# Eight-channel bio-layer interferometry analyser

**Who needs it, and why**
- Protein labs measure binding with disposable glass-fibre sensors. They want a benchtop machine that works through a plate unattended.

**What it does**
- Picks up eight sensors at once, dips them into any row of a 96-well plate, reads them by white light and discards them.
- Stirs the samples at up to 1,500 rpm and holds them at up to 40 °C.
- Reads all eight channels at least every 2 s.
- Stores 0.25 l of used sensors, removable from the front with the sample chamber shut.

**What it works with**
- ANSI/SLAS plates: 127.8 x 85.5 x 14.4 mm, 9 mm grid, up to 0.1 kg filled.
- Sensors 50 mm long, hub bore about 3 mm, racked on the same 8 x 12 grid. Each takes 2 N to seat and up to 5 N to pull off.
- Sensor-rack holder: two legs for 10 mm sockets, 84 mm apart.
- 100 to 240 V mains, 240 W peak.

**Limits**
- 480 mm wide, 620 mm deep, 550 mm high, including the room that its closure needs to open.
- 28 kg.

**Handling and safety**
- Access at least 230 mm wide and 200 mm high, closed against room light.
- The closure moves with 10 N or less between its end positions, and stays where it is left.
- Opening it stops all motion.
- A 20 ml spill at the plate must not reach the electrics.
- The handle and each station withstand a 100 N push.
- A damaged fibre set can be replaced without cutting or splicing.
- Indoor laboratory use, to IEC 61010-1.

**Business**
- 150 a year.
- Unit cost below $7,000.
- Tooling below $25,000 in total.
- Processes and suppliers are open.

---

**What the brief asks of the mechanism**

Twelve rows at 9 mm span 99 mm. Eight sensors at 5 N each make a stripping load of 40 N. At 1,500 rpm (157 rad/s), a plate on a 1 mm crank feels 0.001 x 157² = 25 m/s², so a 0.1 kg plate pulls with 2.5 N.

**Getting eight sensors to two stations**

1. **The head moves and the stations stand still.** Moving both stations under a fixed head would fit in width: 222 mm of stations plus 112 mm of travel is 334 mm. But the stripper would have to travel too, and the shaker, whose steel base alone weighs about 1.6 kg, would orbit on slides. So a Cartesian gantry carries the head, with 160 mm of travel in X, 180 in Y and 70 in Z. The rack stands on the left and the heated stage on the right, 112 mm apart. The stripper is behind the rack.

2. **Belts for X and Y.** The Y axis moves an estimated 2.7 kg. Reaching 150 mm/s in 0.1 s takes 2.7 x 1.5 = 4 N, plus guide friction. A 20-tooth pulley of 6.37 mm pitch radius turns the rated 26 N into 0.17 N m, from a stepper with 0.42 N m holding torque, or 0.25 at the 1 A its driver gives. No reducer is needed. The guides are 12 mm ball rails, two for the bridge and one for X.

3. **A screw for Z.** A belt would drop the head when power goes. A Tr8 x 2 screw has a lead angle of about 5° and holds by friction. Its axis lies 108 mm from the middle of the pin row, so a 150 N peak thrust makes 150 x 0.108 = 16 N m. The short 12 mm rail bears 36. Rail and carriage lie in fitted grooves, which keep the row level.

**Holding and dropping a sensor**

4. **Tapered, sprung pins.** Grippers would need eight small mechanisms on a 9 mm pitch. A stainless pin tapering from 3.2 to 2.8 mm holds a 3 mm hub by friction. Each spring has a rate of about 0.46 N/mm and is preloaded by 4 mm, so it gives 1.8 N at rest and 2.8 N after the 2 mm travel.

5. **A fixed comb strips them.** The pins enter its slots and rise, and the hubs stay below. The 2 mm stainless sheet is stressed most at its two foot screws, 46 mm behind the pins, where 75 mm of width remains: 40 x 46 / (75 x 2² / 6) = 37 MPa, against a yield of about 205. A chute leads the sensors into a front drawer of 0.3 l.

**Stirring without shaking the optics**

6. **Three cranks on a 2 mm orbit.** With two cranks, the linkage can fold the wrong way when both line up. The third, out of line, prevents that. One crank is driven through a 1:1 belt. Platform, stage and plate, 0.5 kg in all, would pull with 0.5 x 25 = 12.5 N; three brass counterweights oppose this.

7. **The stage does three jobs.** It is milled aluminium with a 40 W foil heater below. Spring clips press the plate against four locators with about 4 N in each direction, against the 2.5 N of inertia. Its skirt hangs outside the collar of a spill guard, whose moat holds 24 ml.

**One spectrometer for eight channels**

8. **A fibre switch.** At an assumed $1,500 each, eight spectrometers would break the cost aim. One output fibre therefore slides past eight fibre ends at 0.8 mm pitch. The 5.6 mm sweep and its return take 0.56 s at 20 mm/s, which leaves 1.44 / 8 = 0.18 s a channel in a 2 s cycle. The 600 µm output fibre catches a 0.27 mm spot, so height may err by 0.16 mm either way.

**A door that needs no room**

9. **It slides under the hood.** A flap as tall as the 306 mm window, hinged at its top edge 368 mm up, would reach 674 mm when raised. A curved pane on tracks stays inside. Its weight pulls 3.7 to 6.5 N along them; two reels take 5 N and two brake pads drag 4 N. The imbalance stays below 2 N, so the door stays put, and it moves with less than 6 N, plus the friction of shoes and cords, between its end positions. The pane is opaque black acrylic, because smoked acrylic would only dim the room's light. This costs the view inside.

**Frame and shell for 150 a year**

10. **Aluminium plates.** An 8 mm base and 5 mm uprights carry everything. A steel base would add about 6 kg and take a 23 kg machine past the limit.

11. **A formed hood.** An injection mould this large would consume the tooling budget. ABS 4.2 mm thick is vacuum-formed over one raised tool, with 8° of draft on the side returns; a router opens the window.

**How the pieces are made**
- Milled 6061: base, uprights, gantry plates, head block, stages and switch blocks. Pockets have cutter-sized corners.
- Laser-cut and bent: deck, bulkhead, comb and clips. Each keeps one thickness.
- Vacuum-formed: hood and plinth in ABS, waste tray in polypropylene, all with draft.
- Cut flat from ABS: side covers and borders.
- Sintered PA12: chute, spill guard and drawer front. Hollow shapes need no tool.
- Turned: pins, eccentric shafts and locators.
- Milled acetal: door tracks, shoes and drawer runners, which slide dry.

**Bought**
- Motors, rails, belts, bearings, spring reels, lamp, spectrometer, fibre harness, fan and a 24 V, 320 W supply.

**Wires and fibres**
- A bulkhead separates the warm electrical bay from the chamber. Motor leads hang in loops between clips on the frame, bridge and carriage.
- Two-wire leads have keyed plugs, because a swapped door-switch lead could leave the drives live with the door open. Each plug has eight poles, a different one blocked in each, and only its own socket lacks that pin. The sockets are shrouded and take a plug one way round only, because a plug turned round could fit another's socket. The supply lead, which carries 5 A, has a larger plug of its own.
- The fibre trunk is clamped at the bulkhead and head and hangs free between them. Its ends are held by nuts and screws, so the set comes out whole.

**Order of assembly**
1. Boards, runners, chute and drawer go on the base.
2. The shaker drive follows, then its platform. An anvil backs the shafts through the base opening, so the pressing force bypasses the lower bearings.
3. Bulkhead, deck, comb, stages and supply.
4. Left upright, optics shelf, crossbar, right upright.
5. Bridge ends with the Y belt, bridge beam, carriage with head, X belt, then fibres.
6. Door, plinth, rear panel, hood and side covers. For service, the side covers come off first; their screws also clamp the hood.

**Check against the brief**
- Eight channels, all twelve rows: met. The pins reach 1.5 mm past the front row.
- 1,500 rpm: the drive is rated for it; smooth running to be tested.
- 40 °C: to be tested. There is no cooling below room temperature.
- All channels in 2 s: to be tested, with 0.18 s each for settling and exposure.
- Waste: the bin holds 0.3 l and comes out at the front with the door shut. Sensors drop in at its rear end, so how far they fill it is to be tested. If they heap up short of 0.25 l, the chute must open nearer the bin's middle.
- Plate, sensor and rack interfaces: met in size, with a nest for 127.8 x 85.5 mm, pins 9 mm apart and 10 mm sockets 84 mm apart. Pins give up to 2.8 N to seat; grip and release to be tested.
- Power: about 24 V x 5 A / 0.85 = 141 W, and 212 W at the 7.5 A of the controller's main fuse; met.
- Size: met. 430 mm wide, 475 high, and 548 deep as the handle swings past the front.
- Mass: 23 kg budgeted, to be weighed.
- Access: met, 262 mm wide by 249 high.
- Room light: the black pane stops it, but foam seals only the lower edge; missed. The hood stands 4.8 mm clear of the pane, so light can slip in past the other edges. Which seals keep it out, with the door's force still within 10 N, is to be tested; the model has none there.
- Door: 4 N of drag holds it against less than 2 N of imbalance, by calculation; met. Moving it takes less than 6 N plus the friction of the shoes and of the cords on the track rims. These may add 4 N at most, which is to be measured. Leaving the detent at full opening takes more: two 4 N balls, seated at 53°, ask 2 x 4 x 1.33 = 11 N besides the drag, which is over the 10 N allowed; missed. Softer plungers must go in, or none, as the brakes hold the door alone; the force to leave the detent is then to be tested.
- Motion stop: the door switch cuts all five drives twice; to be tested. Both cuts hang on that one switch, so a second must go on the other track, or a stuck switch be shown to be unlikely.
- Spill: the moat holds 24 ml; flow to be tested.
- 100 N pushes: to be tested.
- Fibre replacement: met. The set's largest end, 9.2 mm across, passes the 12 mm grommet.
- IEC 61010-1: to be tested.
- Unit cost and tooling: not costed; a priced parts and tool list is needed before release. The shared spectrometer, formed hood and sintered parts serve them.

**Weak spots**
- While stripping, the pin plate clears the comb by only 2 mm, and the Z axis could go 4 mm lower, so that height must be taught carefully, and the firmware must bar anything lower over the comb.
- A key can't show that a lead was wired to the wrong plug, so the two-wire leads still need checking before power goes on.

design.py (build123d, millimetres) builds the pieces and their assembly, and ends with product, the parts list, where each made piece names the folder of its shop programs. Its other words: bodies: what moves as one, the first standing still; joins: how the copies of a body hold; joints: a tree, each at 0 in the pose drawn; stops: copies that meet at the end of a range; loops: pins that close a linkage; couples: gears, screws, belts and cables; followers: pushed along until they touch; springs: their two ends; cables: drawn only; order: each copy with the way it comes from, and how far; show: about six seconds of the product at work; bends: pressed aside as the other moves; yearly: how many are made in a year; spec: the ratings, loads, sizes and flows of such a product; drives: what moves each axis; tools: tool points with their payload. Part 1 of 4:

FILE: design.py
"""Eight-channel bio-layer interferometry analyser: a Cartesian robot that dips fibre tips into a heated, shaken microplate."""
import functools
import math

from build123d import *


UP, DOWN, LEFT, RIGHT, FORE, AFT = (0, 0, 1), (0, 0, -1), (-1, 0, 0), (1, 0, 0), (0, -1, 0), (0, 1, 0)
SIDES = (-1, 1)
STAND, HANG = (Align.CENTER, Align.CENTER, Align.MIN), (Align.CENTER, Align.CENTER, Align.MAX)
FLIP = Rot(180, 0, 0)


def datum(origin, normal=UP, x_dir=None):
    if x_dir is None:
        x_dir = AFT if abs(Vector(normal).X) > 0.9 else RIGHT
    return Plane(origin, x_dir=x_dir, z_dir=normal).location


def spots(way, points):
    """Seats of fasteners whose heads face that way."""
    return [datum(p, way) for p in points]


def on(place, points, height=0, under=False):
    """Seats on a face of the piece that lies at place."""
    return [place * Pos(u, v, height) * (FLIP if under else Pos()) for u, v in points]


def below(places, depth, flipped=False):
    return [p * Pos(0, 0, -depth) * (FLIP if flipped else Pos()) for p in places]


def square(across, along=None, at=(0, 0)):
    return [(at[0] + a * across / 2, at[1] + b * (along or across) / 2) for a in SIDES for b in SIDES]


def row(count, pitch):
    return [(k - (count - 1) / 2) * pitch for k in range(count)]


def polar(radius, angle):
    return radius * math.cos(math.radians(angle)), radius * math.sin(math.radians(angle))


def radial(angle):
    """Outward from the hood's axis, so many degrees above the horizontal."""
    return Vector(0, -math.cos(math.radians(angle)), math.sin(math.radians(angle)))


# ---- Standard sizes
PITCH = {2: 0.4, 2.5: 0.45, 3: 0.5, 4: 0.7, 5: 0.8}
CLEARANCE = {2: 2.4, 2.5: 2.9, 3: 3.4, 4: 4.5, 5: 5.5}
COUNTERBORE = {3: 6.5, 4: 8}
CAP_HEAD = {2: 3.8, 2.5: 4.5, 3: 5.5, 4: 7, 5: 8.5}  # ISO 4762
NUT = {3: (5.5, 2.4), 4: (7, 3.2), 5: (8, 4.7)}  # ISO 4032: across flats, height
DOWEL, PRESS, SLIP = 3, -0.03, 0.02  # reamed holes: under size where a pin is pressed in, over where it slides in
WELL_PITCH, CHANNELS = 9, 8  # ANSI/SLAS 4
PLATE_W, PLATE_L = 85.5, 127.8  # ANSI/SLAS 1 microplate
NEMA_SIDE, NEMA_HOLES, NEMA_PILOT, NEMA_LENGTH, NEMA_SHAFT = 42.3, 31, 22, 40, 24  # NEMA 17
PILOT_BORE, MOTOR_PLUG, ROTOR_D = NEMA_PILOT + 0.1, 6, 22
SMA_THREAD, SMA_PITCH, SMA_CORE = 6.35, 0.706, 5.65  # SMA 905, 1/4-36
BEARING_BORE, BEARING_D, BEARING_W, BEARING_SEAT = 5, 16, 5, 15.985  # 625, in an N7 seat
# miniature ball rails: width, height, hole pitch, screw, counterbore depth, length; carriage height, gap, width, length, hole pitches, thread depth
Z_GUIDE = "12 short"
GUIDES = {12: (12, 8, 25, 3, 4.5, 250, 13, 3, 27, 45.4, 20, 20, 3.5), Z_GUIDE: (12, 8, 25, 3, 4.5, 120, 13, 3, 27, 45.4, 20, 20, 3.5), 7: (7, 4.8, 15, 2, 2.3, 40, 8, 1.5, 17, 22.5, 8, 12, 2.5)}
BELT_PITCH, BELT_W, BELT_BACK, BELT_LAND, PULLEY_TEETH = 2, 6, 0.376, 0.254, 20  # GT2
PULLEY_R = PULLEY_TEETH * BELT_PITCH / (2 * math.pi)
PULLEY_L, PULLEY_MID, PULLEY_SCREW = 16, 11.5, 3.5  # from the hub's end

# ---- Shell
HALF, HEIGHT, BACK, HEM = 215, 475, 265, 39
HOOD_R, HOOD_WALL, HOOD_EDGE = 255, 4.2, 18
BAND_R, BAND_DRAFT, RUN_OUT = 205, 8, 45  # the hood's return on each side; below 45 degrees it runs on straight
CY, CZ = HOOD_R - BACK, HEIGHT - HOOD_R
AXIS = Pos(0, CY, CZ)
WINDOW_X, WINDOW_Z, WINDOW_SWEEP, WINDOW_CORNER = (-135, 169), (62, 368), 80, 22
FOOT_H = 20
PLINTH_H, PLINTH_WALL, PLINTH_HALF, PLINTH_Y, PLINTH_FLARE, PLINTH_DRAFT, PLINTH_EDGE, PLINTH_LAND = 18, 3, 189, (-189, 258), 50, 5, 6, 1.5
PLINTH, PLINTH_GAP = Pos(0, 0, FOOT_H), 0.4  # the feet bear on spacers, so the trimmed rim stays clear of the base
LAMPS_X, LAMPS_PITCH, LAMPS_Z, LENS_D = 54, 23, 29.5, 5
DRAWER_X, DRAWER_W, DRAWER_SEAM = -36, 103, 0.5
COVER_T, BORDER_T, BORDER_W, BORDER_R, TAB_T, TAB_W, TAB_R, TAB_HOLE = 3, 4, 45, 60, 6, 16, 192, 4.8

# ---- Frame
INNER, UPRIGHT_T, UPRIGHT_R, UPRIGHT_FOOT = 197, 5, 242, 36
OUTER = INNER + UPRIGHT_T
PLATE_T, SHEET_T, REAR_T = 8, 1.5, 2
BASE_Z, BASE_FRONT, REAR = FOOT_H + PLINTH_H, -182, 262
FLOOR = BASE_Z + PLATE_T
BULKHEAD_Y, BULKHEAD_TOP, BULKHEAD_FOOT, BULKHEAD_FLANGE = 160, CZ + UPRIGHT_R, 22, 16
BAY = BULKHEAD_Y + SHEET_T
SHELF_Z, CROSSBAR, CROSSBAR_Z = 312, 12, 452
SHELF_TOP = SHELF_Z + PLATE_T
DECK_POST, DECK_FRONT, DECK_NOTCH = 30, -190, (168, -140)
DECK_Z = FLOOR + DECK_POST
DECK_TOP = DECK_Z + SHEET_T
SILL_X, SILL_L, SILL_LEG = 12, 250, 12
BASE, SHELF, DECK = Pos(0, 0, BASE_Z), Pos(0, BAY, SHELF_Z), Pos(0, 0, DECK_Z)
UPRIGHT = {s: datum((s * INNER - UPRIGHT_T * (s < 0), CY, CZ), RIGHT) for s in SIDES}
BULKHEAD, REAR_PANEL = Pos(0, BULKHEAD_Y, FLOOR), datum((0, REAR + REAR_T, 0), FORE)
BAR = Pos(0, REAR - CROSSBAR / 2, CROSSBAR_Z)
SILL = Pos(SILL_X, DECK_FRONT - SHEET_T, DECK_TOP + SHEET_T) * Rot(-90, 0, 0)
COVERS = [datum((s * (OUTER + TAB_T) - COVER_T * (s < 0), CY, CZ), RIGHT) for s in SIDES]
BORDERS = [datum((s * (OUTER + TAB_T + COVER_T) - BORDER_T * (s < 0), CY, CZ), RIGHT) for s in SIDES]
TABS = [datum(Vector(s * OUTER, y, CZ) + radial(a) * TAB_R, (s, 0, 0), radial(a)) for s in SIDES for y, a in ((CY, -28), (CY, 25), (CY, 75), (205, 90))]
COVER_SPACERS = [datum((s * OUTER, y, z), (s, 0, 0)) for s in SIDES for y, z in ((-20, 100), (180, 108))]
COVER_SCREWS = below(TABS + COVER_SPACERS, -TAB_T - COVER_T)
TOP_SEAL_SIZE, SIDE_SEAL_SIZE = (2 * INNER - 1, 12, 12), (12, 380, 8)  # foam closes the rear bay off from the chamber, against the hood and the side covers
TOP_SEAL = Pos(0, BULKHEAD_Y + BULKHEAD_FLANGE - TOP_SEAL_SIZE[1] / 2 - 1, BULKHEAD_TOP)
SIDE_SEALS = [datum((s * (OUTER + TAB_T), BULKHEAD_Y, HEM + 2 + SIDE_SEAL_SIZE[1] / 2), (-s, 0, 0)) for s in SIDES]
BASE_SCREWS = [datum((s * OUTER, y, BASE_Z + PLATE_T / 2), (s, 0, 0)) for s in SIDES for y in (-140, -15, 110, 235)]
SHELF_SCREWS = [datum((s * OUTER, y, SHELF_Z + PLATE_T / 2), (s, 0, 0)) for s in SIDES for y in (178, 246)]
BAR_SCREWS = [datum((s * OUTER, BAR.position.Y, CROSSBAR_Z), (s, 0, 0)) for s in SIDES]
FRAME_DOWELS = [datum((s * (INNER + 4), y, z + PLATE_T / 2), (s, 0, 0)) for y, z in ((45, BASE_Z), (212, SHELF_Z)) for s in SIDES]
PANEL_SCREWS = spots(AFT, [(x, REAR + REAR_T, z) for z, xs in ((BASE_Z + PLATE_T / 2, row(3, 150)), (SHELF_Z + PLATE_T / 2, row(2, 180)), (CROSSBAR_Z, row(2, 240))) for x in xs])
BULKHEAD_SCREWS = spots(UP, [(x, BULKHEAD_Y - 13, FLOOR + SHEET_T) for x in row(3, 170)]) + spots(FORE, [(x, BULKHEAD_Y, SHELF_Z + PLATE_T / 2) for x in row(3, 170)])
FEET = spots(DOWN, [(x, y, FOOT_H) for x in row(2, 276) for y in (-156, 215)])
FOOT_SEAT = 5.6
DECK_POSTS = spots(UP, [(x, y, FLOOR) for x in (-130, 150) for y in (-134, 110)])
LENSES = [datum((LAMPS_X + x, PLINTH_Y[0] + (BASE_Z - LAMPS_Z) * math.tan(math.radians(PLINTH_DRAFT)), LAMPS_Z), radial(-PLINTH_DRAFT)) for x in row(2, LAMPS_PITCH)]

# ---- Door: angles above the horizontal, as it stands open
DOOR_R, DOOR_T, DOOR_HALF, DOOR_EDGE, DOOR_SPAN, DOOR_RAIL, DOOR_TRAVEL = 243, 3, 188, 26.5, 79.5, 14, 67
HANDLE_X, HANDLE_ANGLE, HANDLE_L, HANDLE_W, HANDLE_H, HANDLE_EDGE, HANDLE_PITCH = 10, 31.8, 144, 20, 18, 8, 100
TRACK_T, TRACK_R, GROOVE_R, GROOVE_DEPTH, STUD_D, STUD_L = 8, (208, 240), 233, 5.5, 7, 5
SHOE_ANGLES, SHOE_L, SHOE_W, SHOE_R = (31, 101), 28, 16, 226
SHOE_X = INNER - TRACK_T - 0.5
# The door's weight pulls 3.7 N (open) to 6.5 N (shut) along its tracks. Two spring reels take 5 N of it, and two sprung pads, which drag 4 N, hold the rest wherever it is let go
BRAKE_ANGLE, BRAKE_W, BRAKE_BORE, PAD_D, PAD_L = sum(SHOE_ANGLES) / 2, 19, 7, 6.8, 11
BRAKE_SPRING_D, BRAKE_SPRING_WIRE, BRAKE_SPRING_L, BRAKE_SPRING_FREE = 6.2, 0.7, 11, 16
PAD_OUT = INNER - TRACK_T + GROOVE_DEPTH - SHOE_X
BRAKES = [datum(Vector(s * SHOE_X, CY, CZ) + radial(BRAKE_ANGLE) * GROOVE_R, (s, 0, 0), radial(BRAKE_ANGLE)) for s in SIDES]
PADS = below(BRAKES, PAD_L - PAD_OUT)
CORD_D, CORD_X, CORD_LUG = 0.8, INNER - TRACK_T / 2, (TRACK_R[1] + 0.6, 8, 7.5)  # the cord lies on the track's rim; its lug's inner radius, width and reach
REEL_SIZE, REEL_HOLES = (36, 30, 9), [(13, y) for y in row(2, 20)]
REELS = [datum((s * INNER, 95, 446), (-s, 0, 0)) for s in SIDES]
REEL_SCREWS = [p for reel in REELS for p in on(reel, REEL_HOLES, REEL_SIZE[2])]
TRACK_MID, GROOVE_HALF = (SHOE_ANGLES[0] - DOOR_TRAVEL + SHOE_ANGLES[1]) / 2, (SHOE_ANGLES[1] - SHOE_ANGLES[0] + DOOR_TRAVEL) / 2
DOOR = AXIS * Rot(-DOOR_EDGE, 0, 0)
HANDLE = datum(Vector(HANDLE_X, CY, CZ) + radial(HANDLE_ANGLE) * (DOOR_R + 2 * DOOR_T), radial(HANDLE_ANGLE))
HANDLE_SCREWS = on(HANDLE, [(x, 0) for x in row(2, HANDLE_PITCH)], -2 * DOOR_T - 0.03, under=True)
TRACKS = [datum((s * INNER, CY, CZ), (-s, 0, 0), radial(TRACK_MID)) for s in SIDES]
TRACK_SCREWS = [p for t in TRACKS for p in on(t, [polar(217, a) for a in row(5, 29)], -UPRIGHT_T, under=True)]
SHOES = [datum(Vector(s * SHOE_X, CY, CZ) + radial(a) * GROOVE_R, (s, 0, 0), radial(a)) for s in SIDES for a in SHOE_ANGLES]
SHOE_SCREWS, BRAKE_SCREWS = ([datum(Vector(s * (SHOE_X - SHOE_W / 2), CY, CZ) + radial(a + k) * (DOOR_R + DOOR_T), radial(a + k)) for s in SIDES for a in angles for k in row(2, 3.5)] for angles in (SHOE_ANGLES, [BRAKE_ANGLE]))
DETENT_D, DETENT_BALL, DETENT_STROKE, DETENT_SEAT = 2, 2.5, 0.8, 0.5
PLUNGERS = [datum(Vector(s * (SHOE_X + STUD_L - DETENT_SEAT + DETENT_STROKE), CY, CZ) + radial(SHOE_ANGLES[1]) * GROOVE_R, (-s, 0, 0)) for s in SIDES]
SWITCH_HOLES, SWITCH_TAGS, SWITCH_T = row(2, 9.5), (-8, 0.8, 8), 6.4  # 20 x 10 subminiature microswitch
SWITCH_R = SHOE_R - 8.7  # the shoe presses the lever midway between its switching height, 9.1, and its limit, 8.3
DOOR_SWITCH = TRACKS[1] * Rot(0, 0, -GROOVE_HALF) * Pos(SWITCH_R, 0, TRACK_T) * Rot(0, 0, -90)
SWITCH_HINGE = (-8.6, 7.6, SWITCH_T / 2)
SEAL_SIZE, SEAL_SQUEEZE, SEAL_R, LIP_R = (330, 5, 6), 0.3, DOOR_R + DOOR_T / 2, 249
LIP_ANGLE = DOOR_EDGE - DOOR_TRAVEL - math.degrees(SEAL_SIZE[2] * (1 - SEAL_SQUEEZE) / SEAL_R)
SEAL = datum(Vector(0, CY, CZ) + radial(LIP_ANGLE) * SEAL_R, radial(LIP_ANGLE + 90))
GROOVE_PLAY, BUFFER_D = 0.3, 8  # a rubber plug, squeezed into each end of a groove, ends the door's travel
BUFFER_ANGLE = GROOVE_HALF + math.degrees((STUD_D + BUFFER_D) / 2 / GROOVE_R)
DOOR_BUFFERS = [p for t in TRACKS for p in on(t, [polar(GROOVE_R, s * BUFFER_ANGLE) for s in SIDES], TRACK_T - GROOVE_DEPTH)]

# ---- Gantry
X_RANGE, Y_RANGE, Z_RANGE = (-114, 46), (-85, 95), (-28, 42)
OVERRUN, BUMPER_D, BUMPER_SEAT = 2, 12, 2.2
RAIL_Z, SEAT_Z, FLAG_Z = 338, 358, 310
TAB_THICK, CLAMP_T, CLAMP_L, CLAMP_HOLES, BELT_OFFSET = 3, 4, 24, row(2, 8), 11.5
BELT_Z = SEAT_Z + TAB_THICK + BELT_BACK + PULLEY_R
BEAM_BACK, BEAM_HALF, BEAM_Z = -3, 186, (318, 392)
BEAM_FRONT = BEAM_BACK - PLATE_T
Y_BLOCK, X_BLOCK, Z_BLOCK = 26, 20, 218  # middles of the ball carriages
Y_BELT_L, X_BELT_L, SHAKER_BELT_L = 660, 600, 350
Y_MOTOR_Y, X_MOTOR_X = 200, 140
Y_IDLER_Y, X_IDLER_X = Y_MOTOR_Y - Y_BELT_L / 2 + PULLEY_TEETH, X_MOTOR_X - X_BELT_L / 2 + PULLEY_TEETH
END_X = INNER - GUIDES[12][6]
CARRIAGE_BACK = BEAM_FRONT - GUIDES[12][6]
CARRIAGE_FRONT = CARRIAGE_BACK - PLATE_T
Z_RAIL_X, Z_SCREW_X, Z_SCREW_Y, Z_MOTOR_Z, Z_SCREW_L = -24, -52, -59, 296, 140
RAIL_GROOVE, SLIDE_GROOVE = 1, 2  # the Z rail and its carriage each lie in a fitted groove, which keeps the pins' row level
CARRIAGE_FOOT = 153  # plate and lead screw end above a rack of sensors 50 long
SLIDE_BACK, SLIDE_T = CARRIAGE_FRONT + RAIL_GROOVE - GUIDES[Z_GUIDE][6] + SLIDE_GROOVE, 5
SLIDE_FRONT = SLIDE_BACK - SLIDE_T
Y_RAILS = [datum((s * INNER, Y_BLOCK + sum(Y_RANGE) / 2, RAIL_Z), (-s, 0, 0)) for s in SIDES]
Y_BLOCKS = [datum((s * INNER, Y_BLOCK, RAIL_Z), (-s, 0, 0)) for s in SIDES]
X_RAIL, X_CARRIAGE = datum((X_BLOCK + sum(X_RANGE) / 2, BEAM_FRONT, RAIL_Z), FORE), datum((X_BLOCK, BEAM_FRONT, RAIL_Z), FORE)
Z_RAIL, Z_CARRIAGE = (datum((Z_RAIL_X, CARRIAGE_FRONT + RAIL_GROOVE, z), FORE, UP) for z in (Z_BLOCK + sum(Z_RANGE) / 2, Z_BLOCK))
ENDS = {s: datum((s * END_X - PLATE_T * (s > 0), Y_BLOCK, RAIL_Z), RIGHT) for s in SIDES}
BEAM, CARRIAGE = datum((0, BEAM_BACK, RAIL_Z), FORE), datum((X_BLOCK, CARRIAGE_BACK, RAIL_Z), FORE)
Y_MOTOR, X_MOTOR = datum((-172, Y_MOTOR_Y, BELT_Z), LEFT, FORE), datum((X_MOTOR_X, BEAM_BACK, BELT_Z), FORE, DOWN)
Z_MOTOR = datum((Z_SCREW_X, Z_SCREW_Y, Z_MOTOR_Z), DOWN, FORE)
Z_BRACKET = Pos(Z_SCREW_X, Z_SCREW_Y, Z_MOTOR_Z - PLATE_T)
AXIS_MOTORS = [Y_MOTOR * Rot(0, 0, 180), X_MOTOR]
IDLERS = [datum((-INNER, Y_IDLER_Y, BELT_Z), RIGHT), datum((X_IDLER_X, BEAM_FRONT, BELT_Z), FORE)]
IDLER_L, IDLER_SLOT = 9, 4
BELT_MID = 1 + IDLER_L / 2
Y_BELT, X_BELT = datum((BELT_MID - INNER, Y_MOTOR_Y, BELT_Z), LEFT, FORE), datum((X_MOTOR_X, BEAM_FRONT - BELT_MID, BELT_Z), AFT, LEFT)
CLAMPS = [Pos(PLATE_T / 2 - END_X, Y_BLOCK, SEAT_Z) * Rot(0, 0, 90), Pos(X_BLOCK, CARRIAGE_BACK - PLATE_T / 2, SEAT_Z)]
CLAMP_SCREWS = [p for c in CLAMPS for p in on(c, [(x, 0) for x in CLAMP_HOLES], TAB_THICK + CLAMP_T)]
BEAM_SCREWS = spots(FORE, [(s * (END_X - PLATE_T / 2), BEAM_FRONT, RAIL_Z + z) for s in SIDES for z in row(2, 24)])
Z_BRACKET_SCREWS = spots(AFT, [(Z_SCREW_X + x, CARRIAGE_BACK, Z_MOTOR_Z - PLATE_T / 2) for x in row(2, 16)])
CARRIAGE_DOWELS = spots(AFT, [(X_BLOCK + x, CARRIAGE_BACK + 4, RAIL_Z + (GUIDES[12][8] + DOWEL) / 2) for x in row(2, 29)])  # they bear on the X carriage's reference side
BRACKET_T, BRACKET_W, BRACKET_FOOT = 3, 50, 32


def rail_screws(size, place):
    _, height, pitch, _, sink, length = GUIDES[size][:6]
    return on(place, [(x, 0) for x in row(int((length - 8) // pitch) + 1, pitch)], height - sink)


def carriage_screws(size, place, grip):
    return on(place, square(*GUIDES[size][10:12]), GUIDES[size][6] + grip)


def bumpers(size, rail, travel, side):
    """A rubber stop beside each end of a rail, where the carriage meets it just past its travel."""
    reach = (travel[1] - travel[0] + GUIDES[size][9] + BUMPER_D) / 2 + OVERRUN
    return on(rail, [(x, side * (GUIDES[size][0] + BUMPER_D + 1) / 2) for x in row(2, 2 * reach)])


Y_RAIL_SCREWS = [p for rail in Y_RAILS for p in rail_screws(12, rail)]
X_RAIL_SCREWS, Z_RAIL_SCREWS = rail_screws(12, X_RAIL), rail_screws(Z_GUIDE, Z_RAIL)
END_SCREWS = [p for block in Y_BLOCKS for p in carriage_screws(12, block, 5)]
X_CARRIAGE_SCREWS, Z_CARRIAGE_SCREWS = carriage_screws(12, X_CARRIAGE, 5), carriage_screws(Z_GUIDE, Z_CARRIAGE, SLIDE_T - SLIDE_GROOVE)
Y_BUMPERS = bumpers(12, Y_RAILS[0], Y_RANGE, 1) + bumpers(12, Y_RAILS[1], Y_RANGE, -1)
X_BUMPERS, Z_BUMPERS = bumpers(12, X_RAIL, X_RANGE, 1), below(bumpers(Z_GUIDE, Z_RAIL, Z_RANGE, -1), -RAIL_GROOVE)
X_MOTOR_SCREWS, Z_MOTOR_SCREWS = on(X_MOTOR, square(NEMA_HOLES), PLATE_T), on(Z_MOTOR, square(NEMA_HOLES), PLATE_T)

# ---- Head
HEAD_X, HEAD_Y, HEAD_Z = 56, -58, 184
BLOCK_W, BLOCK_H, BLOCK_FRONT, FIBRE_POCKET = 100, 48, -17, (70, -6, 10)
BLOCK_BACK = SLIDE_FRONT - HEAD_Y
BAR_L, BAR_W, BAR_T, HOUSING_H = 110, 16, 5, 17
PIN_D, PIN_TIP, PIN_OUT, PIN_COLLAR, PIN_COLLAR_H, PIN_L, PIN_BORE, PIN_TRAVEL = 4, 3.2, 12, 6.8, 2, 49, 2, 2
PIN_WAY, PIN_THREAD, PIN_PITCH = (2.35, 27.4), 4.5, 0.5  # drilled wider behind the ferrule's reamed seat; M4 x 0.5 for the ferrule's nut
PIN_FERRULE_D, PIN_NUT_D, PIN_NUT_GRIP, PIN_FERRULE_TOP = PIN_BORE - 0.02, 6, 3, PIN_L + 9
SPRING_D, SPRING_WIRE, SPRING_FREE = 5.6, 0.5, 19
SPRING_L = HOUSING_H - PIN_COLLAR_H
HEAD_COVER_W, HEAD_COVER_Z, HEAD_COVER_T, HEAD_COVER_POST = 132, (21, 86), 1, 25
SLIDE_X, SLIDE_STEP, SLIDE_H = (-126, 86), (-66, 56), 112
HEAD, SLIDE = Pos(HEAD_X, HEAD_Y, HEAD_Z), datum((HEAD_X, SLIDE_BACK, HEAD_Z), FORE)
HOUSING, PIN_PLATE = HEAD * Pos(0, 0, -HOUSING_H), HEAD * Pos(0, 0, -HOUSING_H - BAR_T)
HEAD_COVER = Pos(HEAD_X, SLIDE_FRONT - HEAD_COVER_POST - HEAD_COVER_T, HEAD_Z)
PIN_ROW = [(x, 0) for x in row(CHANNELS, WELL_PITCH)]
PINS = on(PIN_PLATE, PIN_ROW, -PIN_OUT)
PIN_PLATE_SCREWS = on(PIN_PLATE, [(x, 0) for x in row(2, 88)], under=True)
PIN_DOWELS = on(PIN_PLATE, [(x, 0) for x in row(2, 76)], under=True)  # they line up the pins' two guides
HEAD_SCREWS = on(SLIDE, [(x, 18) for x in row(2, 80)], 30)
HEAD_DOWELS = on(SLIDE, [(x, 38) for x in row(2, 84)], 10)
HEAD_COVER_POSTS = on(SLIDE, [(x, 68) for x in row(2, 112)], SLIDE_T)
NUT_BRACKET, NUT_BRACKET_H, NUT_BRACKET_W = Pos(Z_SCREW_X, Z_SCREW_Y, HEAD_Z + 8), 10, 30
LEAD_NUT, LEAD = NUT_BRACKET * FLIP * Rot(0, 0, 45), 2
LEAD_NUT_HOLES = [polar(8, a) for a in range(0, 360, 90)]
LEAD_NUT_SCREWS = on(LEAD_NUT, LEAD_NUT_HOLES, 3.5)
NUT_BRACKET_SCREWS = spots(FORE, [(Z_SCREW_X + x, SLIDE_FRONT - 25, NUT_BRACKET.position.Z + NUT_BRACKET_H / 2) for x in row(2, 22)])

# ---- Stations
STATION_Y = -92
RACK_X, RACK_POST, RACK_W, RACK_L, RACK_T, RACK_RIM, RACK_CHAMFER = DRAWER_X, 40, 114, 156, 8, 3, (9, 26)
RACK = Pos(RACK_X, STATION_Y, FLOOR + RACK_POST)
RACK_POSTS = on(RACK, square(60, 72), -RACK_POST)
RACK_SOCKETS, RACK_SOCKET_D = [(x, -54) for x in row(2, 84)], 10
RACK_PINS = on(RACK, [(x, 52) for x in row(2, RACK_W - 9)], 20)
WASTE_Y, WASTE_Z, WASTE_W, WASTE_L, WASTE_H, WASTE_RIM, WASTE_TONGUE, WASTE_WALL, WASTE_DRAFT = -62, 31, 88, 180, 24, 7, 26, 1.6, 6
WASTE = Pos(DRAWER_X, WASTE_Y, WASTE_Z)
RUNNER_IN, RUNNER_W, RUNNER_L, RUNNER_H, RUNNER_PLAY = WASTE_W / 2 + 1.5, 14, 190, 10, (0.4, 0.8)  # play beside and above the tray's rim
RUNNERS = [Pos(DRAWER_X, WASTE_Y + 2, BASE_Z) * Rot(0, 0, turn) * Pos(RUNNER_IN, 0, 0) for turn in (0, 180)]
RUNNER_SCREWS = [p for runner in RUNNERS for p in on(runner, [(RUNNER_W - 4, y) for y in row(3, 80)], -RUNNER_H, under=True)]
DRAWER, DRAWER_BACK, DRAWER_LIP, DRAWER_TOP = Pos(DRAWER_X, 0, FOOT_H), WASTE_Y + 2 - RUNNER_L / 2, PLINTH_Y[0] + 8, BASE_Z - PLINTH_GAP  # fingers hook behind its lip from below
DRAWER_GRIP, DRAWER_TRAVEL = DRAWER_TOP - WASTE_Z - WASTE_WALL, 230
DRAWER_SCREWS = spots(UP, [(DRAWER_X + x, DRAWER_BACK - 12, DRAWER_TOP) for x in row(2, 82)])
DRAWER_PLUNGER = datum((DRAWER_X, DRAWER_BACK - 12, DRAWER_TOP - DETENT_SEAT + DETENT_STROKE), DOWN)
ALL_PLUNGERS, PLINTH_SLOT_END = PLUNGERS + [DRAWER_PLUNGER], WASTE_Y + WASTE_L / 2 + 4
CHUTE_W, CHUTE_Y, CHUTE_MOUTH, CHUTE_WALL, CHUTE_EAR = 80, (-25, 53), 44, 1.5, 6  # its ramp, at 45 degrees, lays the sensors down as they fall
CHUTE = Pos(DRAWER_X, 0, FLOOR)
CHUTE_SCREWS = on(CHUTE, [(x, 0) for x in row(2, CHUTE_W + 2 * CHUTE_WALL + 2 * CHUTE_EAR)], 2 * CHUTE_WALL)
STRIP_Y, COMB_Y, COMB_W, COMB_H, COMB_T, COMB_REACH, COMB_SLOT = 30, 66, 84, 58.5, 2, 46, 4.4
COMB = Pos(RACK_X, COMB_Y, DECK_TOP)
COMB_SCREWS = on(COMB, [(x, 10) for x in row(2, 56)], COMB_T)
ALL_DECK_POSTS = DECK_POSTS + below(COMB_SCREWS, COMB_T + SHEET_T + DECK_POST)  # two of them lead the stripping force straight into the base
STAGE_X, STAGE_Z, STAGE_W, STAGE_L, STAGE_H, STAGE_T, SKIRT = 76, 104, 98, 140, 22, 6, 4
THROW, MOUNT_H, SHAKER_T, SHAKER_W, SHAKER_Y = 1, 15, 11, 94, (-70, 139)  # it stands on rigid posts, so nothing resonates up to 1500 rpm
SHAFTS = [(0, -41), (-22, 41), (22, 41)]
SHAKER_MOTOR_Y, SHAKER_MOTOR_L = SHAFTS[0][1] + SHAKER_BELT_L / 2 - PULLEY_TEETH, 28
SHAFT_UNDER, SHAFT_COLLAR, COLLAR_TOP, CRANK_Z, SHAFT_TOP = 17, 9, 18, 19, 28  # from the shaker base's underside, except the collar's diameter, 9
CLIP_GROOVE, CLIP_T, CLIP_GROOVE_W = 4, 0.7, 0.8  # DIN 6799 4
LIP, LIP_BORE = 1, 13  # shoulders that take the weight: under the base's bearings, over the platform's
WEIGHT_R, WEIGHT_HUB, WEIGHT_T, WEIGHT_Z = (20.5, 17.3), 9.5, 6, SHAKER_T + 1  # front and rear
FLANGE_D, FLANGE_TOP, FLAT_W, COLLAR_FLAT, PULLEY_FLAT = 11, WEIGHT_Z + 1, 4, 3.7, 2  # a weight sits on the flange, and its set screw on a flat on the crank's side
PHASE_D, PHASE_R = 3.2, 12  # pins through weights and base hold the three cranks in step while the platform goes on
FLOAT_SEAT, RING_CORD, RING_GROOVE = BEARING_D + 0.3, 1.5, (18.5, 2)  # the platform's rear bearings float in O-rings, which take up errors of pitch and heat
MOTOR_SLOT, MOTOR_TAKE_UP, WASHER_T = 4.2, 3, 0.5  # the motor slides to tension its belt
PLATFORM_W, PLATFORM_L, PLATFORM_T = 74, 116, 6
GUARD_W, GUARD_Y, GUARD_WALL, GUARD_FLOOR, GUARD_RIM = 108, (-81, 163), 1.5, 1.2, 3.8
WELL, WELL_H, DOME, DOME_H = ((-40.5, 40.5), (-62.5, 62.5)), 6.5, ((-27, 41), (88, 157)), 24.5  # the openings for platform and motor
SHAKER = Pos(STAGE_X - THROW, STATION_Y, FLOOR + MOUNT_H)
STAGE, GUARD = Pos(STAGE_X, STATION_Y, STAGE_Z), Pos(STAGE_X - THROW, STATION_Y, DECK_TOP)
PLATFORM = SHAKER * Pos(THROW, 0, CRANK_Z)
CRANKS, PULLEY_SEAT = on(SHAKER, SHAFTS), BEARING_BORE - 0.03  # pulley and bearings slide over the shaft's lower end
BEARINGS = below(CRANKS, -LIP) + below(CRANKS, -LIP - BEARING_W) + on(SHAKER * Pos(THROW, 0, 0), SHAFTS, CRANK_Z)
SHIMS = CRANKS + below(BEARINGS[6:], -BEARING_W)
CLIPS = below(SHIMS[:3], CLIP_T + 0.15) + below(SHIMS[3:], -LIP - 0.15)
WEIGHTS, BEARING_RINGS = below(CRANKS, -WEIGHT_Z), below(BEARINGS[7:], -BEARING_W / 2)
MOUNTS = on(SHAKER, [(x, y) for x in row(2, 76) for y in (-60, 112)], -MOUNT_H)
MOUNT_SCREWS = below(MOUNTS, -MOUNT_H - 6.5)
SHAKER_MOTOR = SHAKER * Pos(0, SHAKER_MOTOR_Y, SHAKER_T) * FLIP
SHAKER_MOTOR_SCREWS = on(SHAKER_MOTOR, square(NEMA_HOLES), SHAKER_T + WASHER_T)
SHAKER_BELT = SHAKER * Pos(0, SHAKER_MOTOR_Y, PULLEY_MID - SHAFT_UNDER) * Rot(0, 0, -90)
ENCODER_POST, ENCODER_HOLES = 22, [(0, y) for y in row(2, 28)]
ENCODER_POSTS = on(CRANKS[2], ENCODER_HOLES, under=True)
STAGE_SCREWS = on(STAGE, square(64, 64, (0, -12)))
STAGE_SPACER = STAGE_Z - STAGE_T - PLATFORM.position.Z - PLATFORM_T
LOCATOR_D, LOCATOR_LAND, LOCATOR_H, LOCATOR_TIP, LOCATOR_SHANK = 5, 2.5, 8, 1, 4  # their cones lead a plate in from 2 aside
LOCATORS = on(STAGE, [(-(PLATE_W + LOCATOR_D) / 2, y) for y in row(2, 80)] + [(x, (PLATE_L + LOCATOR_D) / 2) for x in row(2, 50)])
HEATER, HEATER_T, INSULATOR_T = (52, 120), 0.8, 3
ROOM_SENSOR_X = -108  # room air reaches it through the drawer's slot
STAGE_UNDER = STAGE * Pos(0, 0, -STAGE_T) * Rot(0, 180, 0)
CUT_OUT, THERMISTORS = STAGE_UNDER * Pos(-35, 45, 0), [STAGE_UNDER * Pos(-14, 63, 0) * Rot(0, 0, 90), Pos(ROOM_SENSOR_X, BASE_FRONT + 6, BASE_Z) * Rot(0, 180, 0)]
LEAF_T, SIDE_LEAF, FRONT_LEAF, LEAF_LEG, LEAF_SCREW_Z = 0.2, 90, 36, 18, -18
LEAVES = {SIDE_LEAF: STAGE * Pos(STAGE_W / 2, -18, 0) * Rot(0, 0, 90), FRONT_LEAF: STAGE * Pos(7, -STAGE_L / 2, 0)}
LEAF_SCREWS = {n: [p * datum((x, -LEAF_T, LEAF_SCREW_Z), FORE) for x in row(2, n - LEAF_LEG)] for n, p in LEAVES.items()}
PULLEYS = [AXIS_MOTORS[0] * Pos(0, 0, INNER - BELT_MID + Y_MOTOR.position.X - PULLEY_MID), X_MOTOR * Pos(0, 0, PLATE_T + BELT_MID + PULLEY_MID) * FLIP, SHAKER * Pos(0, SHAKER_MOTOR_Y, -SHAFT_UNDER), CRANKS[0] * Pos(0, 0, -SHAFT_UNDER)]
SET_SCREWS = [p * datum((PULLEY_FLAT + 5, 0, PULLEY_SCREW), RIGHT) for p in PULLEYS] + [p * datum((COLLAR_FLAT + 5, 0, WEIGHT_T / 2), RIGHT) for p in WEIGHTS]

# ---- Optics
LAMP = datum((95, 200, BELT_Z), LEFT, FORE)
LAMP_D, LAMP_L, LAMP_SPIGOT, LAMP_FLANGE, LAMP_CORE, LAMP_BORE, LAMP_WELL, FIN_GAP, FIN_PITCH = 52, 48, 10, 10, 34, 20, 30, 3, 5
LENS_SEAT, LIGHT_HOLE, PORT_DEPTH, FIBRE_PLUG = (6.1, 3), 4.5, 7, 26
FIN_GROOVES = [-LAMP_FLANGE - k * FIN_PITCH for k in range(7)]
SOCKET = LAMP * Pos(0, 0, -LAMP_L) * FLIP
SOCKET_HOLES = [(x, 0) for x in row(2, 27)]
BRACKETS = [Y_MOTOR, LAMP]
BRACKET_UNIT_SCREWS = [p for b in BRACKETS for p in on(b, square(NEMA_HOLES), BRACKET_T)]
BRACKET_FOOT_SCREWS = [b * datum((x, SHELF_TOP - BELT_Z + BRACKET_T, -20), AFT) for b in BRACKETS for x in row(2, 30)]
SCAN_RANGE, SUBPLATE_T, SUBPLATE = (-4, 4), 6, ((-24, 36), (-42, 42))
SCANNER = Pos(-60, 232, SHELF_TOP + SUBPLATE_T) * Rot(0, 0, -90)
# The 200 um return fibres throw a spot of 0.27 across the gap into a 600 um output fibre, which leaves 0.16 either way for height; the ferrule is set on a feeler and locked.
SCAN_BLOCK, SCAN_T, SCAN_WING, FIBRE_Z, ROD_Z, FIBRE_GAP, BLOCK_GAP = 18, 10, (-6, -27), 10.7, 15, 0.15, 0.8
FEED_W, FEED_L, FEED_H, ARRAY_W, ARRAY_T, ARRAY_PAD, LID_T, FERRULE_D, FERRULE_L = 28, 30, 13, 7, 2.4, 1.5, 3, 3, 22
TRUNK_D, BOOT_L = 6, 26  # the harness's armoured trunk, and the boot behind its array
FERRULE = SCANNER * datum((0, SCAN_BLOCK / 2 + BLOCK_GAP - FIBRE_GAP, FIBRE_Z), FORE)
FERRULE_SCREW = SCANNER * Pos(0, -4, FIBRE_Z + FERRULE_D / 2 + 5)
SCAN_HEAD, SCAN_RAIL_SCREWS = SCANNER * Pos(0, 0, GUIDES[7][6]), rail_screws(7, SCANNER)[::2]
FEED = SCANNER * Pos(0, (SCAN_BLOCK + FEED_L) / 2 + BLOCK_GAP, 0)
FEED_SCREWS = on(FEED, [(x, 0) for x in row(2, 18)], FEED_H + LID_T)
SWITCH_DOWELS = on(FEED, [(x, x) for x in row(2, 18)], 4) + on(SCANNER, [(x, (GUIDES[7][0] + DOWEL) / 2) for x in row(2, 35)], 4)  # two locate the feed block, two are the rail's reference edge
ACTUATOR_X, ACTUATOR_SIZE, ACTUATOR_HOLES, ACTUATOR_MOUNT = 34, (28, 32), 23, (46, 31, 6)  # NEMA 11
ROD_OUT = ACTUATOR_X - SCAN_BLOCK / 2
ACTUATOR = SCANNER * datum((ACTUATOR_X, 0, ROD_Z), LEFT, FORE)
ACTUATOR_CASE = ACTUATOR * Rot(0, 0, 180)
ACTUATOR_SCREWS = on(ACTUATOR, square(ACTUATOR_HOLES), ACTUATOR_MOUNT[2])
ACTUATOR_MOUNT_SCREWS = on(SCANNER, [(ACTUATOR_X - ACTUATOR_MOUNT[2] / 2, y) for y in row(2, 36)], -SUBPLATE_T, under=True)
SUBPLATE_SCREWS = on(SCANNER, [(14, -34), (21, 28)])
SPECTROMETER_SPACER, HEAT_SHIELD_T = 4, 6  # nylon and foam keep the shelf's and the supply's warmth off the spectrometer
SPECTROMETER, SPECTROMETER_SIZE, SPECTROMETER_PORT = Pos(36, 238, SHELF_Z - SPECTROMETER_SPACER), (63, 34, 89), 60
SPECTROMETER_HOLES = [(x, 0) for x in row(2, 44)]
SPECTROMETER_SCREWS = on(SPECTROMETER, SPECTROMETER_HOLES, SPECTROMETER_SPACER + PLATE_T)
HEAT_SHIELD = SPECTROMETER * datum((0, -SPECTROMETER_SIZE[1] / 2, -SPECTROMETER_SIZE[2] / 2), FORE)
FIBRE_WELL, HARNESS_HOLES = (-124, 238), [(-100, 178), (160, 200)]

# ---- Sensors and electrics
FLAGS = [datum((2 - INNER, Y_BLOCK, FLAG_Z), LEFT), datum((40, BEAM_FRONT - 2, FLAG_Z), AFT), datum((24, CARRIAGE_FRONT - 2, 240), AFT), SCANNER * datum((*SCAN_WING, 2), DOWN)]
SENSOR_REACH, SENSOR_HOLES, SENSOR_EAR, SENSOR_PLUG = 7, [(x, 0) for x in row(2, 19.5)], 3, -9
SENSORS = [datum((-INNER, Y_BLOCK + Y_RANGE[1] + SENSOR_REACH, FLAG_Z), RIGHT, UP), datum((FLAGS[1].position.X + X_RANGE[1] + SENSOR_REACH, BEAM_FRONT, FLAG_Z), FORE, UP),
           datum((FLAGS[2].position.X, CARRIAGE_FRONT, FLAGS[2].position.Z + Z_RANGE[1] + SENSOR_REACH), FORE, LEFT), SCANNER * Pos(SCAN_WING[0] + SCAN_RANGE[0] - SENSOR_REACH, SCAN_WING[1], 0) * Rot(0, 0, -90)]
SENSOR_SCREWS = [on(p, SENSOR_HOLES, SENSOR_EAR) for p in SENSORS]
SUPPLY, SUPPLY_SIZE, SUPPLY_HOLES = datum((50, BAY, 200), AFT), (215, 115, 30), square(150, 50)
SUPPLY_TERMINALS, TERMINAL_H = [(99, y - 12) for y in row(9, 9.5)], 19.5  # V+ three times, V- three times, earth, neutral, live
INLET, INLET_CUT, INLET_HOLES = datum((155, REAR + REAR_T, 92), AFT, LEFT), (27.5, 47.5), [(x, 0) for x in row(2, 40)]  # IEC 60320 C14
INLET_DEPTH, INLET_TABS = 24, [(-4, 17.5), (4, 17.5), (0, -11.5)]  # switched live and neutral, earth
EARTH, EARTH_TAG = datum((115, REAR + REAR_T, 110), AFT), 14
EARTH_SEAT = EARTH * Pos(0, 0, -REAR_T - NUT[4][1]) * Rot(0, 180, 0)
BOND, TAG_T = Pos(128, 222, FLOOR), 0.8  # the frame's own earth wire
EARTH_BONDS = [EARTH_SEAT * Pos(0, 0, NUT[4][1] + k * TAG_T) * Rot(0, 0, turn) for k, turn in ((1, 180), (2, 45))]  # the inlet's earth goes on first, under a nut of its own (IEC 61010-1); these lead to supply and frame
FAN, FAN_SIDE, FAN_T, FAN_HOLES = datum((125, REAR, 390), FORE), 80, 25, square(71.5)
BOARD_T, BOARD_POST, PLUG_H = 1.6, 8, 7
CONTROLLER, CONTROLLER_SIZE, CONTROLLER_HOLES = Pos(-80, 213, FLOOR + BOARD_POST), (200, 94), square(190, 84) + [(0, 42), (0, -42)]
LAMP_BOARD, LAMP_BOARD_SIZE, LAMP_BOARD_HOLES = Pos(80, 212, FLOOR + BOARD_POST), (70, 44), square(60, 34)
INDICATOR_SPACER = 5
INDICATOR, INDICATOR_SIZE, INDICATOR_HOLES = Pos(LAMPS_X, -164, BASE_Z - INDICATOR_SPACER) * Rot(0, 180, 0), (50, 26), [(x, 2) for x in row(2, 14)]
BOARD_POSTS = on(CONTROLLER, CONTROLLER_HOLES, -BOARD_POST) + on(LAMP_BOARD, LAMP_BOARD_HOLES, -BOARD_POST)
INDICATOR_SCREWS, INDICATOR_WAY = on(INDICATOR, INDICATOR_HOLES, BOARD_T), (36, -125)
USB_X, SERIAL_X = -72, -38  # USB type B and DE-9 on the controller's rear edge
SERIAL_Y = CONTROLLER_SIZE[1] / 2 - 9.12
SERIAL_HOLES = [(SERIAL_X + x, SERIAL_Y) for x in row(2, 25)]
SOCKETS = {"Y motor": (-80, -40), "X motor": (-57, -40), "Z motor": (-34, -40), "Scan motor": (-14, -40), "Y home": (14, -40), "X home": (27, -40), "Z home": (40, -40), "Scan home": (53, -40),
           "Shaker": (68, -40), "Index": (82, -40), "Heater": (82, -28), "Plate sensor": (68, -28), "Door": (56, -28), "Indicators": (42, -28), "Fan": (28, -28), "Lamp": (90, -12), "Spectrometer": (-68, 20), "Room sensor": (2, -28), "Supply": (90, 22)}
LAMP_SOCKETS, INDICATOR_SOCKET = {"In": (-27, 0), "Out": (27, 0)}, (18, 5)
GROMMET_HOLE, GROMMETS = 16, [datum((x, BAY, z), AFT) for x, z in ((32, 63), (135, 63), (-175, 285), (-98.5, 425), (30, 440))]
CLIP_D, CLIP_REACH, CLIP_TAB, CLIP_HEIGHT = 7, 11.5, 2.4, 4.7
P_CLIPS = [datum((-167, BAY, 250), AFT), datum((-110, BULKHEAD_Y, 380), FORE), datum((-70, BEAM_BACK, 380), AFT), datum((-7, CARRIAGE_FRONT, 348), FORE, LEFT)]
# Rubber-lined clamps grip the fibre trunk: two on the bulkhead, two on the head, and one at the array's boot
TRUNK_X, BOOT_POST = (100, 132), round(SUBPLATE_T + FIBRE_Z - CLIP_HEIGHT)
FIBRE_CLAMPS = [*[datum((TRUNK_X[0] - CLIP_REACH, BULKHEAD_Y, z), FORE) for z in (385, 355)], datum((TRUNK_X[1] - CLIP_REACH, SLIDE_BACK, 280), AFT), datum((HEAD_X - CLIP_REACH, SLIDE_FRONT, 284), FORE),
                FEED * Pos(CLIP_REACH, FEED_L / 2 + BOOT_L - 9, FIBRE_Z - CLIP_HEIGHT) * Rot(0, 0, 180)]
BOOT_POSTS = below(FIBRE_CLAMPS[4:], BOOT_POST)
BULKHEAD_CLIPS = P_CLIPS[:2] + FIBRE_CLAMPS[:2]
BULKHEAD_CLIP_SCREWS, P_CLIP_SCREWS = below(BULKHEAD_CLIPS, SHEET_T, flipped=True), below(P_CLIPS[2:] + FIBRE_CLAMPS[2:], -CLIP_TAB)


# ---- Features
def slab(xs, ys, zs, mode=Mode.ADD):
    with Locations((min(xs), min(ys), min(zs))):
        Box(abs(xs[1] - xs[0]), abs(ys[1] - ys[0]), abs(zs[1] - zs[0]), align=Align.MIN, mode=mode)


def opening(xs, ys, corner, mode=Mode.SUBTRACT):
    with Locations((sum(xs) / 2, sum(ys) / 2)):
        RectangleRounded(xs[1] - xs[0], ys[1] - ys[0], corner, mode=mode)


def drill(places, d, depth, start=0):
    with Locations(*below(places, start)):
        Cylinder(d / 2, depth, align=HANG, mode=Mode.SUBTRACT)


def clear(places, size, depth, start=0):
    drill(places, CLEARANCE[size], depth + 0.2, start - 0.1)


def counterbore(places, size, grip):
    clear(places, size, grip)
    drill(places, COUNTERBORE[size], 5, -5)


def countersink(places, size, depth):
    """For ISO 10642: 90 degrees, 2.24 d across."""
    clear(places, size, depth)
    with Locations(*below(places, -0.1)):
        Cone(size / 2, 1.12 * size + 0.1, 0.62 * size + 0.1, align=HANG, mode=Mode.SUBTRACT)


def blind(places, d, depth, start=0):
    """A drilled hole with its point."""
    drill(places, d, depth, start)
    with Locations(*below(places, start + depth)):
        Cone(0, d / 2, d / 2 * math.tan(math.radians(20)), align=HANG, mode=Mode.SUBTRACT)


def tap(places, size, start, depth, through=False):
    """A thread that begins start under the screw's head; a blind one is drilled three pitches deeper."""
    drill(places, size, depth + 0.1 + 0.1 * through, start - 0.1)
    if not through:
        blind(places, size - PITCH[size], 3 * PITCH[size], start + depth)


def seat(places, d, depth, start=0, lead_in=0.3):
    """A bored or reamed seat with its lead-in."""
    drill(places, d, depth, start)
    with Locations(*below(places, start)):
        Cone(d / 2, d / 2 + lead_in, lead_in, align=HANG, mode=Mode.SUBTRACT)


def strip(points, thickness, radius):
    """The section of a bent sheet whose middle runs through points."""
    path = [Vector(p) for p in points]
    ways = [(b - a).normalized() for a, b in zip(path, path[1:])]
    normals = [Vector(-w.Y, w.X) for w in ways]
    mitres = [normals[0], *((a + b) / (1 + a.dot(b)) for a, b in zip(normals, normals[1:])), normals[-1]]
    left, right = ([p + m * (s * thickness / 2) for p, m in zip(path, mitres)] for s in (1, -1))
    with BuildSketch() as section:
        with BuildLine():
            Polyline(*right, *left[::-1], close=True)
        make_face()
        for k in range(1, len(path) - 1):
            inside, outside = (left[k], right[k]) if ways[k - 1].cross(ways[k]).Z > 0 else (right[k], left[k])
            fillet(section.vertices().sort_by_distance(inside)[0], radius)
            fillet(section.vertices().sort_by_distance(outside)[0], radius + thickness)
    return section.sketch


def outline(points, radius):
    """A plate's outline with all corners rounded."""
    with BuildSketch() as plate:
        with BuildLine():
            FilletPolyline(*points, radius=radius, close=True)
        make_face()
    return plate.sketch


def side_outline(radius, bottom, back):
    """The D of the shell's side, about the hood's axis."""
    with BuildSketch() as side:
        Circle(radius)
        Rectangle(radius, radius, align=(Align.MAX, Align.MAX), rotation=RUN_OUT)
        Rectangle(back - CY, 2 * radius, align=(Align.MIN, Align.CENTER))
        split(bisect_by=Plane.XZ.offset(CZ - bottom), keep=Keep.BOTTOM)
    return side.sketch


def sector(radii, start, end):
    with BuildSketch() as ring:
        with BuildLine():
            for r in radii:
                CenterArc((0, 0), r, start, end - start)
            for a in (start, end):
                Line(polar(radii[0], a), polar(radii[1], a))
        make_face()
    return ring.sketch


# ---- Shell and door
def hood_half(radius, inset):
    """Half the hood's width at a radius, less inset."""
    draft = math.radians(BAND_DRAFT)
    return HALF - inset / math.cos(draft) - (radius - BAND_R - HOOD_WALL) * math.tan(draft)


def hood_section(inset):
    """Across the hood from the edge of its return up to its skin, less inset."""
    top = HOOD_R - inset
    with BuildSketch() as section:
        Polygon((-hood_half(BAND_R, inset), BAND_R), (hood_half(BAND_R, inset), BAND_R), (hood_half(top, inset), top), (-hood_half(top, inset), top), align=None)
        fillet(section.vertices().group_by(Axis.Y)[-1], HOOD_EDGE - inset)
        Rectangle(2 * HALF, 2 * HOOD_R, mode=Mode.INTERSECT)
    return section.sketch


def along_hood(section, beyond=0):
    """A section carried along the top, round the front and down to the hem, or so far beyond both ends."""
    with BuildPart() as swept:
        with BuildSketch(Plane.XZ) as start:
            add(section)
        extrude(amount=CY - BACK - beyond)
        revolve(start.sketch.faces(), Axis.X, 90 + RUN_OUT)
        extrude(start.sketch.faces()[0].rotate(Axis.X, 90 + RUN_OUT), amount=HOOD_R)
        split(bisect_by=Plane.XY.offset(HEM - CZ - beyond))
    return swept.part

def window_outline():
    (x0, x1), (z0, z1) = WINDOW_X, [z - CZ for z in WINDOW_Z]
    with BuildSketch() as window:
        Polygon((x0, z0), (x1, z0), (x1, z1), (x0, z1), align=None)
        for corner, radius in (((x0, z1), WINDOW_SWEEP), ((x1, z0), WINDOW_SWEEP), ((x0, z0), WINDOW_CORNER), ((x1, z1), WINDOW_CORNER)):
            fillet(window.vertices().sort_by_distance((*corner, 0))[0], radius)
    return window.sketch


def make_hood():
    with BuildPart() as hood:
        add(along_hood(hood_section(0) - hood_section(HOOD_WALL)))
        with BuildSketch(Plane.XZ):
            add(window_outline())
        extrude(amount=HOOD_R + 1, mode=Mode.SUBTRACT)
    return hood.part


def make_hood_tab():
    """Bonded inside the hood's return; its nose leads it over the upright, and the side cover's screw clamps it there through a roomy hole."""
    step, end = BAND_R - TAB_R + 1, 28
    height = lambda x: hood_half(x + TAB_R, HOOD_WALL) - OUTER
    with BuildPart() as tab:
        with BuildSketch(Plane.XZ) as side:
            Polygon((-8, 1.5), (-5, 0), (end, 0), (end, height(end)), (step, height(step)), (step, TAB_T), (-8, TAB_T), align=None)
            fillet(side.vertices().sort_by_distance((step, TAB_T, 0))[0], 2.1)
        extrude(amount=TAB_W / 2, both=True)
        drill([Pos(0, 0, TAB_T)], TAB_HOLE, TAB_T)
    return tab.part


def make_side_cover():
    with BuildPart() as cover:
        with BuildSketch():
            add(side_outline(BAND_R - 1, HEM, BACK))
        extrude(amount=COVER_T)
        with Locations(COVERS[1].inverse()):
            clear(COVER_SCREWS[4:8] + COVER_SCREWS[10:], 3, COVER_T)
    return cover.part


def make_side_border():
    """Carries the shell's rim on along the bottom and the back of a side."""
    with BuildPart() as border:
        with BuildSketch():
            add(side_outline(BAND_R - 1, HEM, BACK))
            opening((-2 * HOOD_R, BACK - CY - BORDER_W), (HEM - CZ + BORDER_W, 2 * HOOD_R), BORDER_R)
        extrude(amount=BORDER_T)
    return border.part


def plinth_body(inset, top=PLINTH_H):
    flare, draft = math.radians(PLINTH_FLARE), math.radians(PLINTH_DRAFT)
    half = lambda z: PLINTH_HALF - (PLINTH_H - z) * math.tan(flare) - inset / math.cos(flare)
    gap = lambda z: (PLINTH_H - z) * math.tan(draft) + inset / math.cos(draft)
    front, back = PLINTH_Y
    with BuildPart() as body:
        for z in (inset, top + 10):
            with BuildSketch(Plane.XY.offset(z)):
                Polygon((-half(z), front + gap(z)), (half(z), front + gap(z)), (half(z), back - gap(z)), (-half(z), back - gap(z)), align=None)
        loft(ruled=True)
        fillet([e for e in body.edges() if e.center().Z < top + 9], PLINTH_EDGE - inset)
        split(bisect_by=Plane.XY.offset(top), keep=Keep.BOTTOM)
    return body.part


def make_plinth():
    with BuildPart() as plinth:
        add(plinth_body(0))
        add(plinth_body(PLINTH_WALL, PLINTH_H + 1), mode=Mode.SUBTRACT)
        Box(2 * (PLINTH_HALF - PLINTH_LAND), 2 * BACK, PLINTH_H - PLINTH_GAP, align=STAND, mode=Mode.INTERSECT)
        with Locations(PLINTH.inverse()):
            clear(FEET, 5, PLINTH_WALL)
            drill(LENSES, LENS_D, PLINTH_WALL + 2, -1)
        with BuildSketch():  # the waste drawer's slot
            opening((DRAWER_X - DRAWER_W / 2 - DRAWER_SEAM, DRAWER_X + DRAWER_W / 2 + DRAWER_SEAM), (-BACK, PLINTH_SLOT_END), 3, Mode.ADD)
        extrude(amount=PLINTH_H, mode=Mode.SUBTRACT)
    return plinth.part


def door_sheet(radius, span):
    with BuildPart() as sheet:
        with BuildSketch(Plane.YZ):
            add(sector((radius, radius + DOOR_T), 180 - span, 180))
        extrude(amount=DOOR_HALF, both=True)
        with Locations(DOOR.inverse()):
            clear(HANDLE_SCREWS, 4, 2 * DOOR_T + 0.1)
    return sheet.part


def make_door_pane():
    with BuildPart() as pane:
        add(door_sheet(DOOR_R, DOOR_SPAN))
        with Locations(DOOR.inverse()):
            clear(SHOE_SCREWS + BRAKE_SCREWS, 3, DOOR_T)
    return pane.part


def make_door_rail():
    """Stiffens the pane's lower edge and carries the handle."""
    with BuildPart() as rail:
        add(door_sheet(DOOR_R + DOOR_T, DOOR_RAIL))
        with Locations(DOOR.inverse()):
            drill(SHOE_SCREWS[:2] + SHOE_SCREWS[4:6], COUNTERBORE[3], DOOR_T + 1, -DOOR_T - 0.5)
    return rail.part


def make_handle():
    with BuildPart() as handle:
        with BuildSketch():
            SlotOverall(HANDLE_L, HANDLE_W)
        extrude(amount=HANDLE_H)
        fillet(handle.edges().group_by(Axis.Z)[-1], HANDLE_EDGE)
        tap(on(Pos(), [(x, 0) for x in row(2, HANDLE_PITCH)], under=True), 4, 0, 9)
    return handle.part


def shoe_plan():
    with BuildSketch() as plan:
        with Locations((-GROOVE_R, 0)):
            Circle(DOOR_R)
        with Locations((SHOE_R - GROOVE_R, 0)):
            Rectangle(2 * SHOE_W, SHOE_L, align=(Align.MIN, Align.CENTER), mode=Mode.INTERSECT)
        fillet(plan.vertices().group_by(Axis.X)[0], 5)  # ramps for the door switch's lever
    return plan.sketch
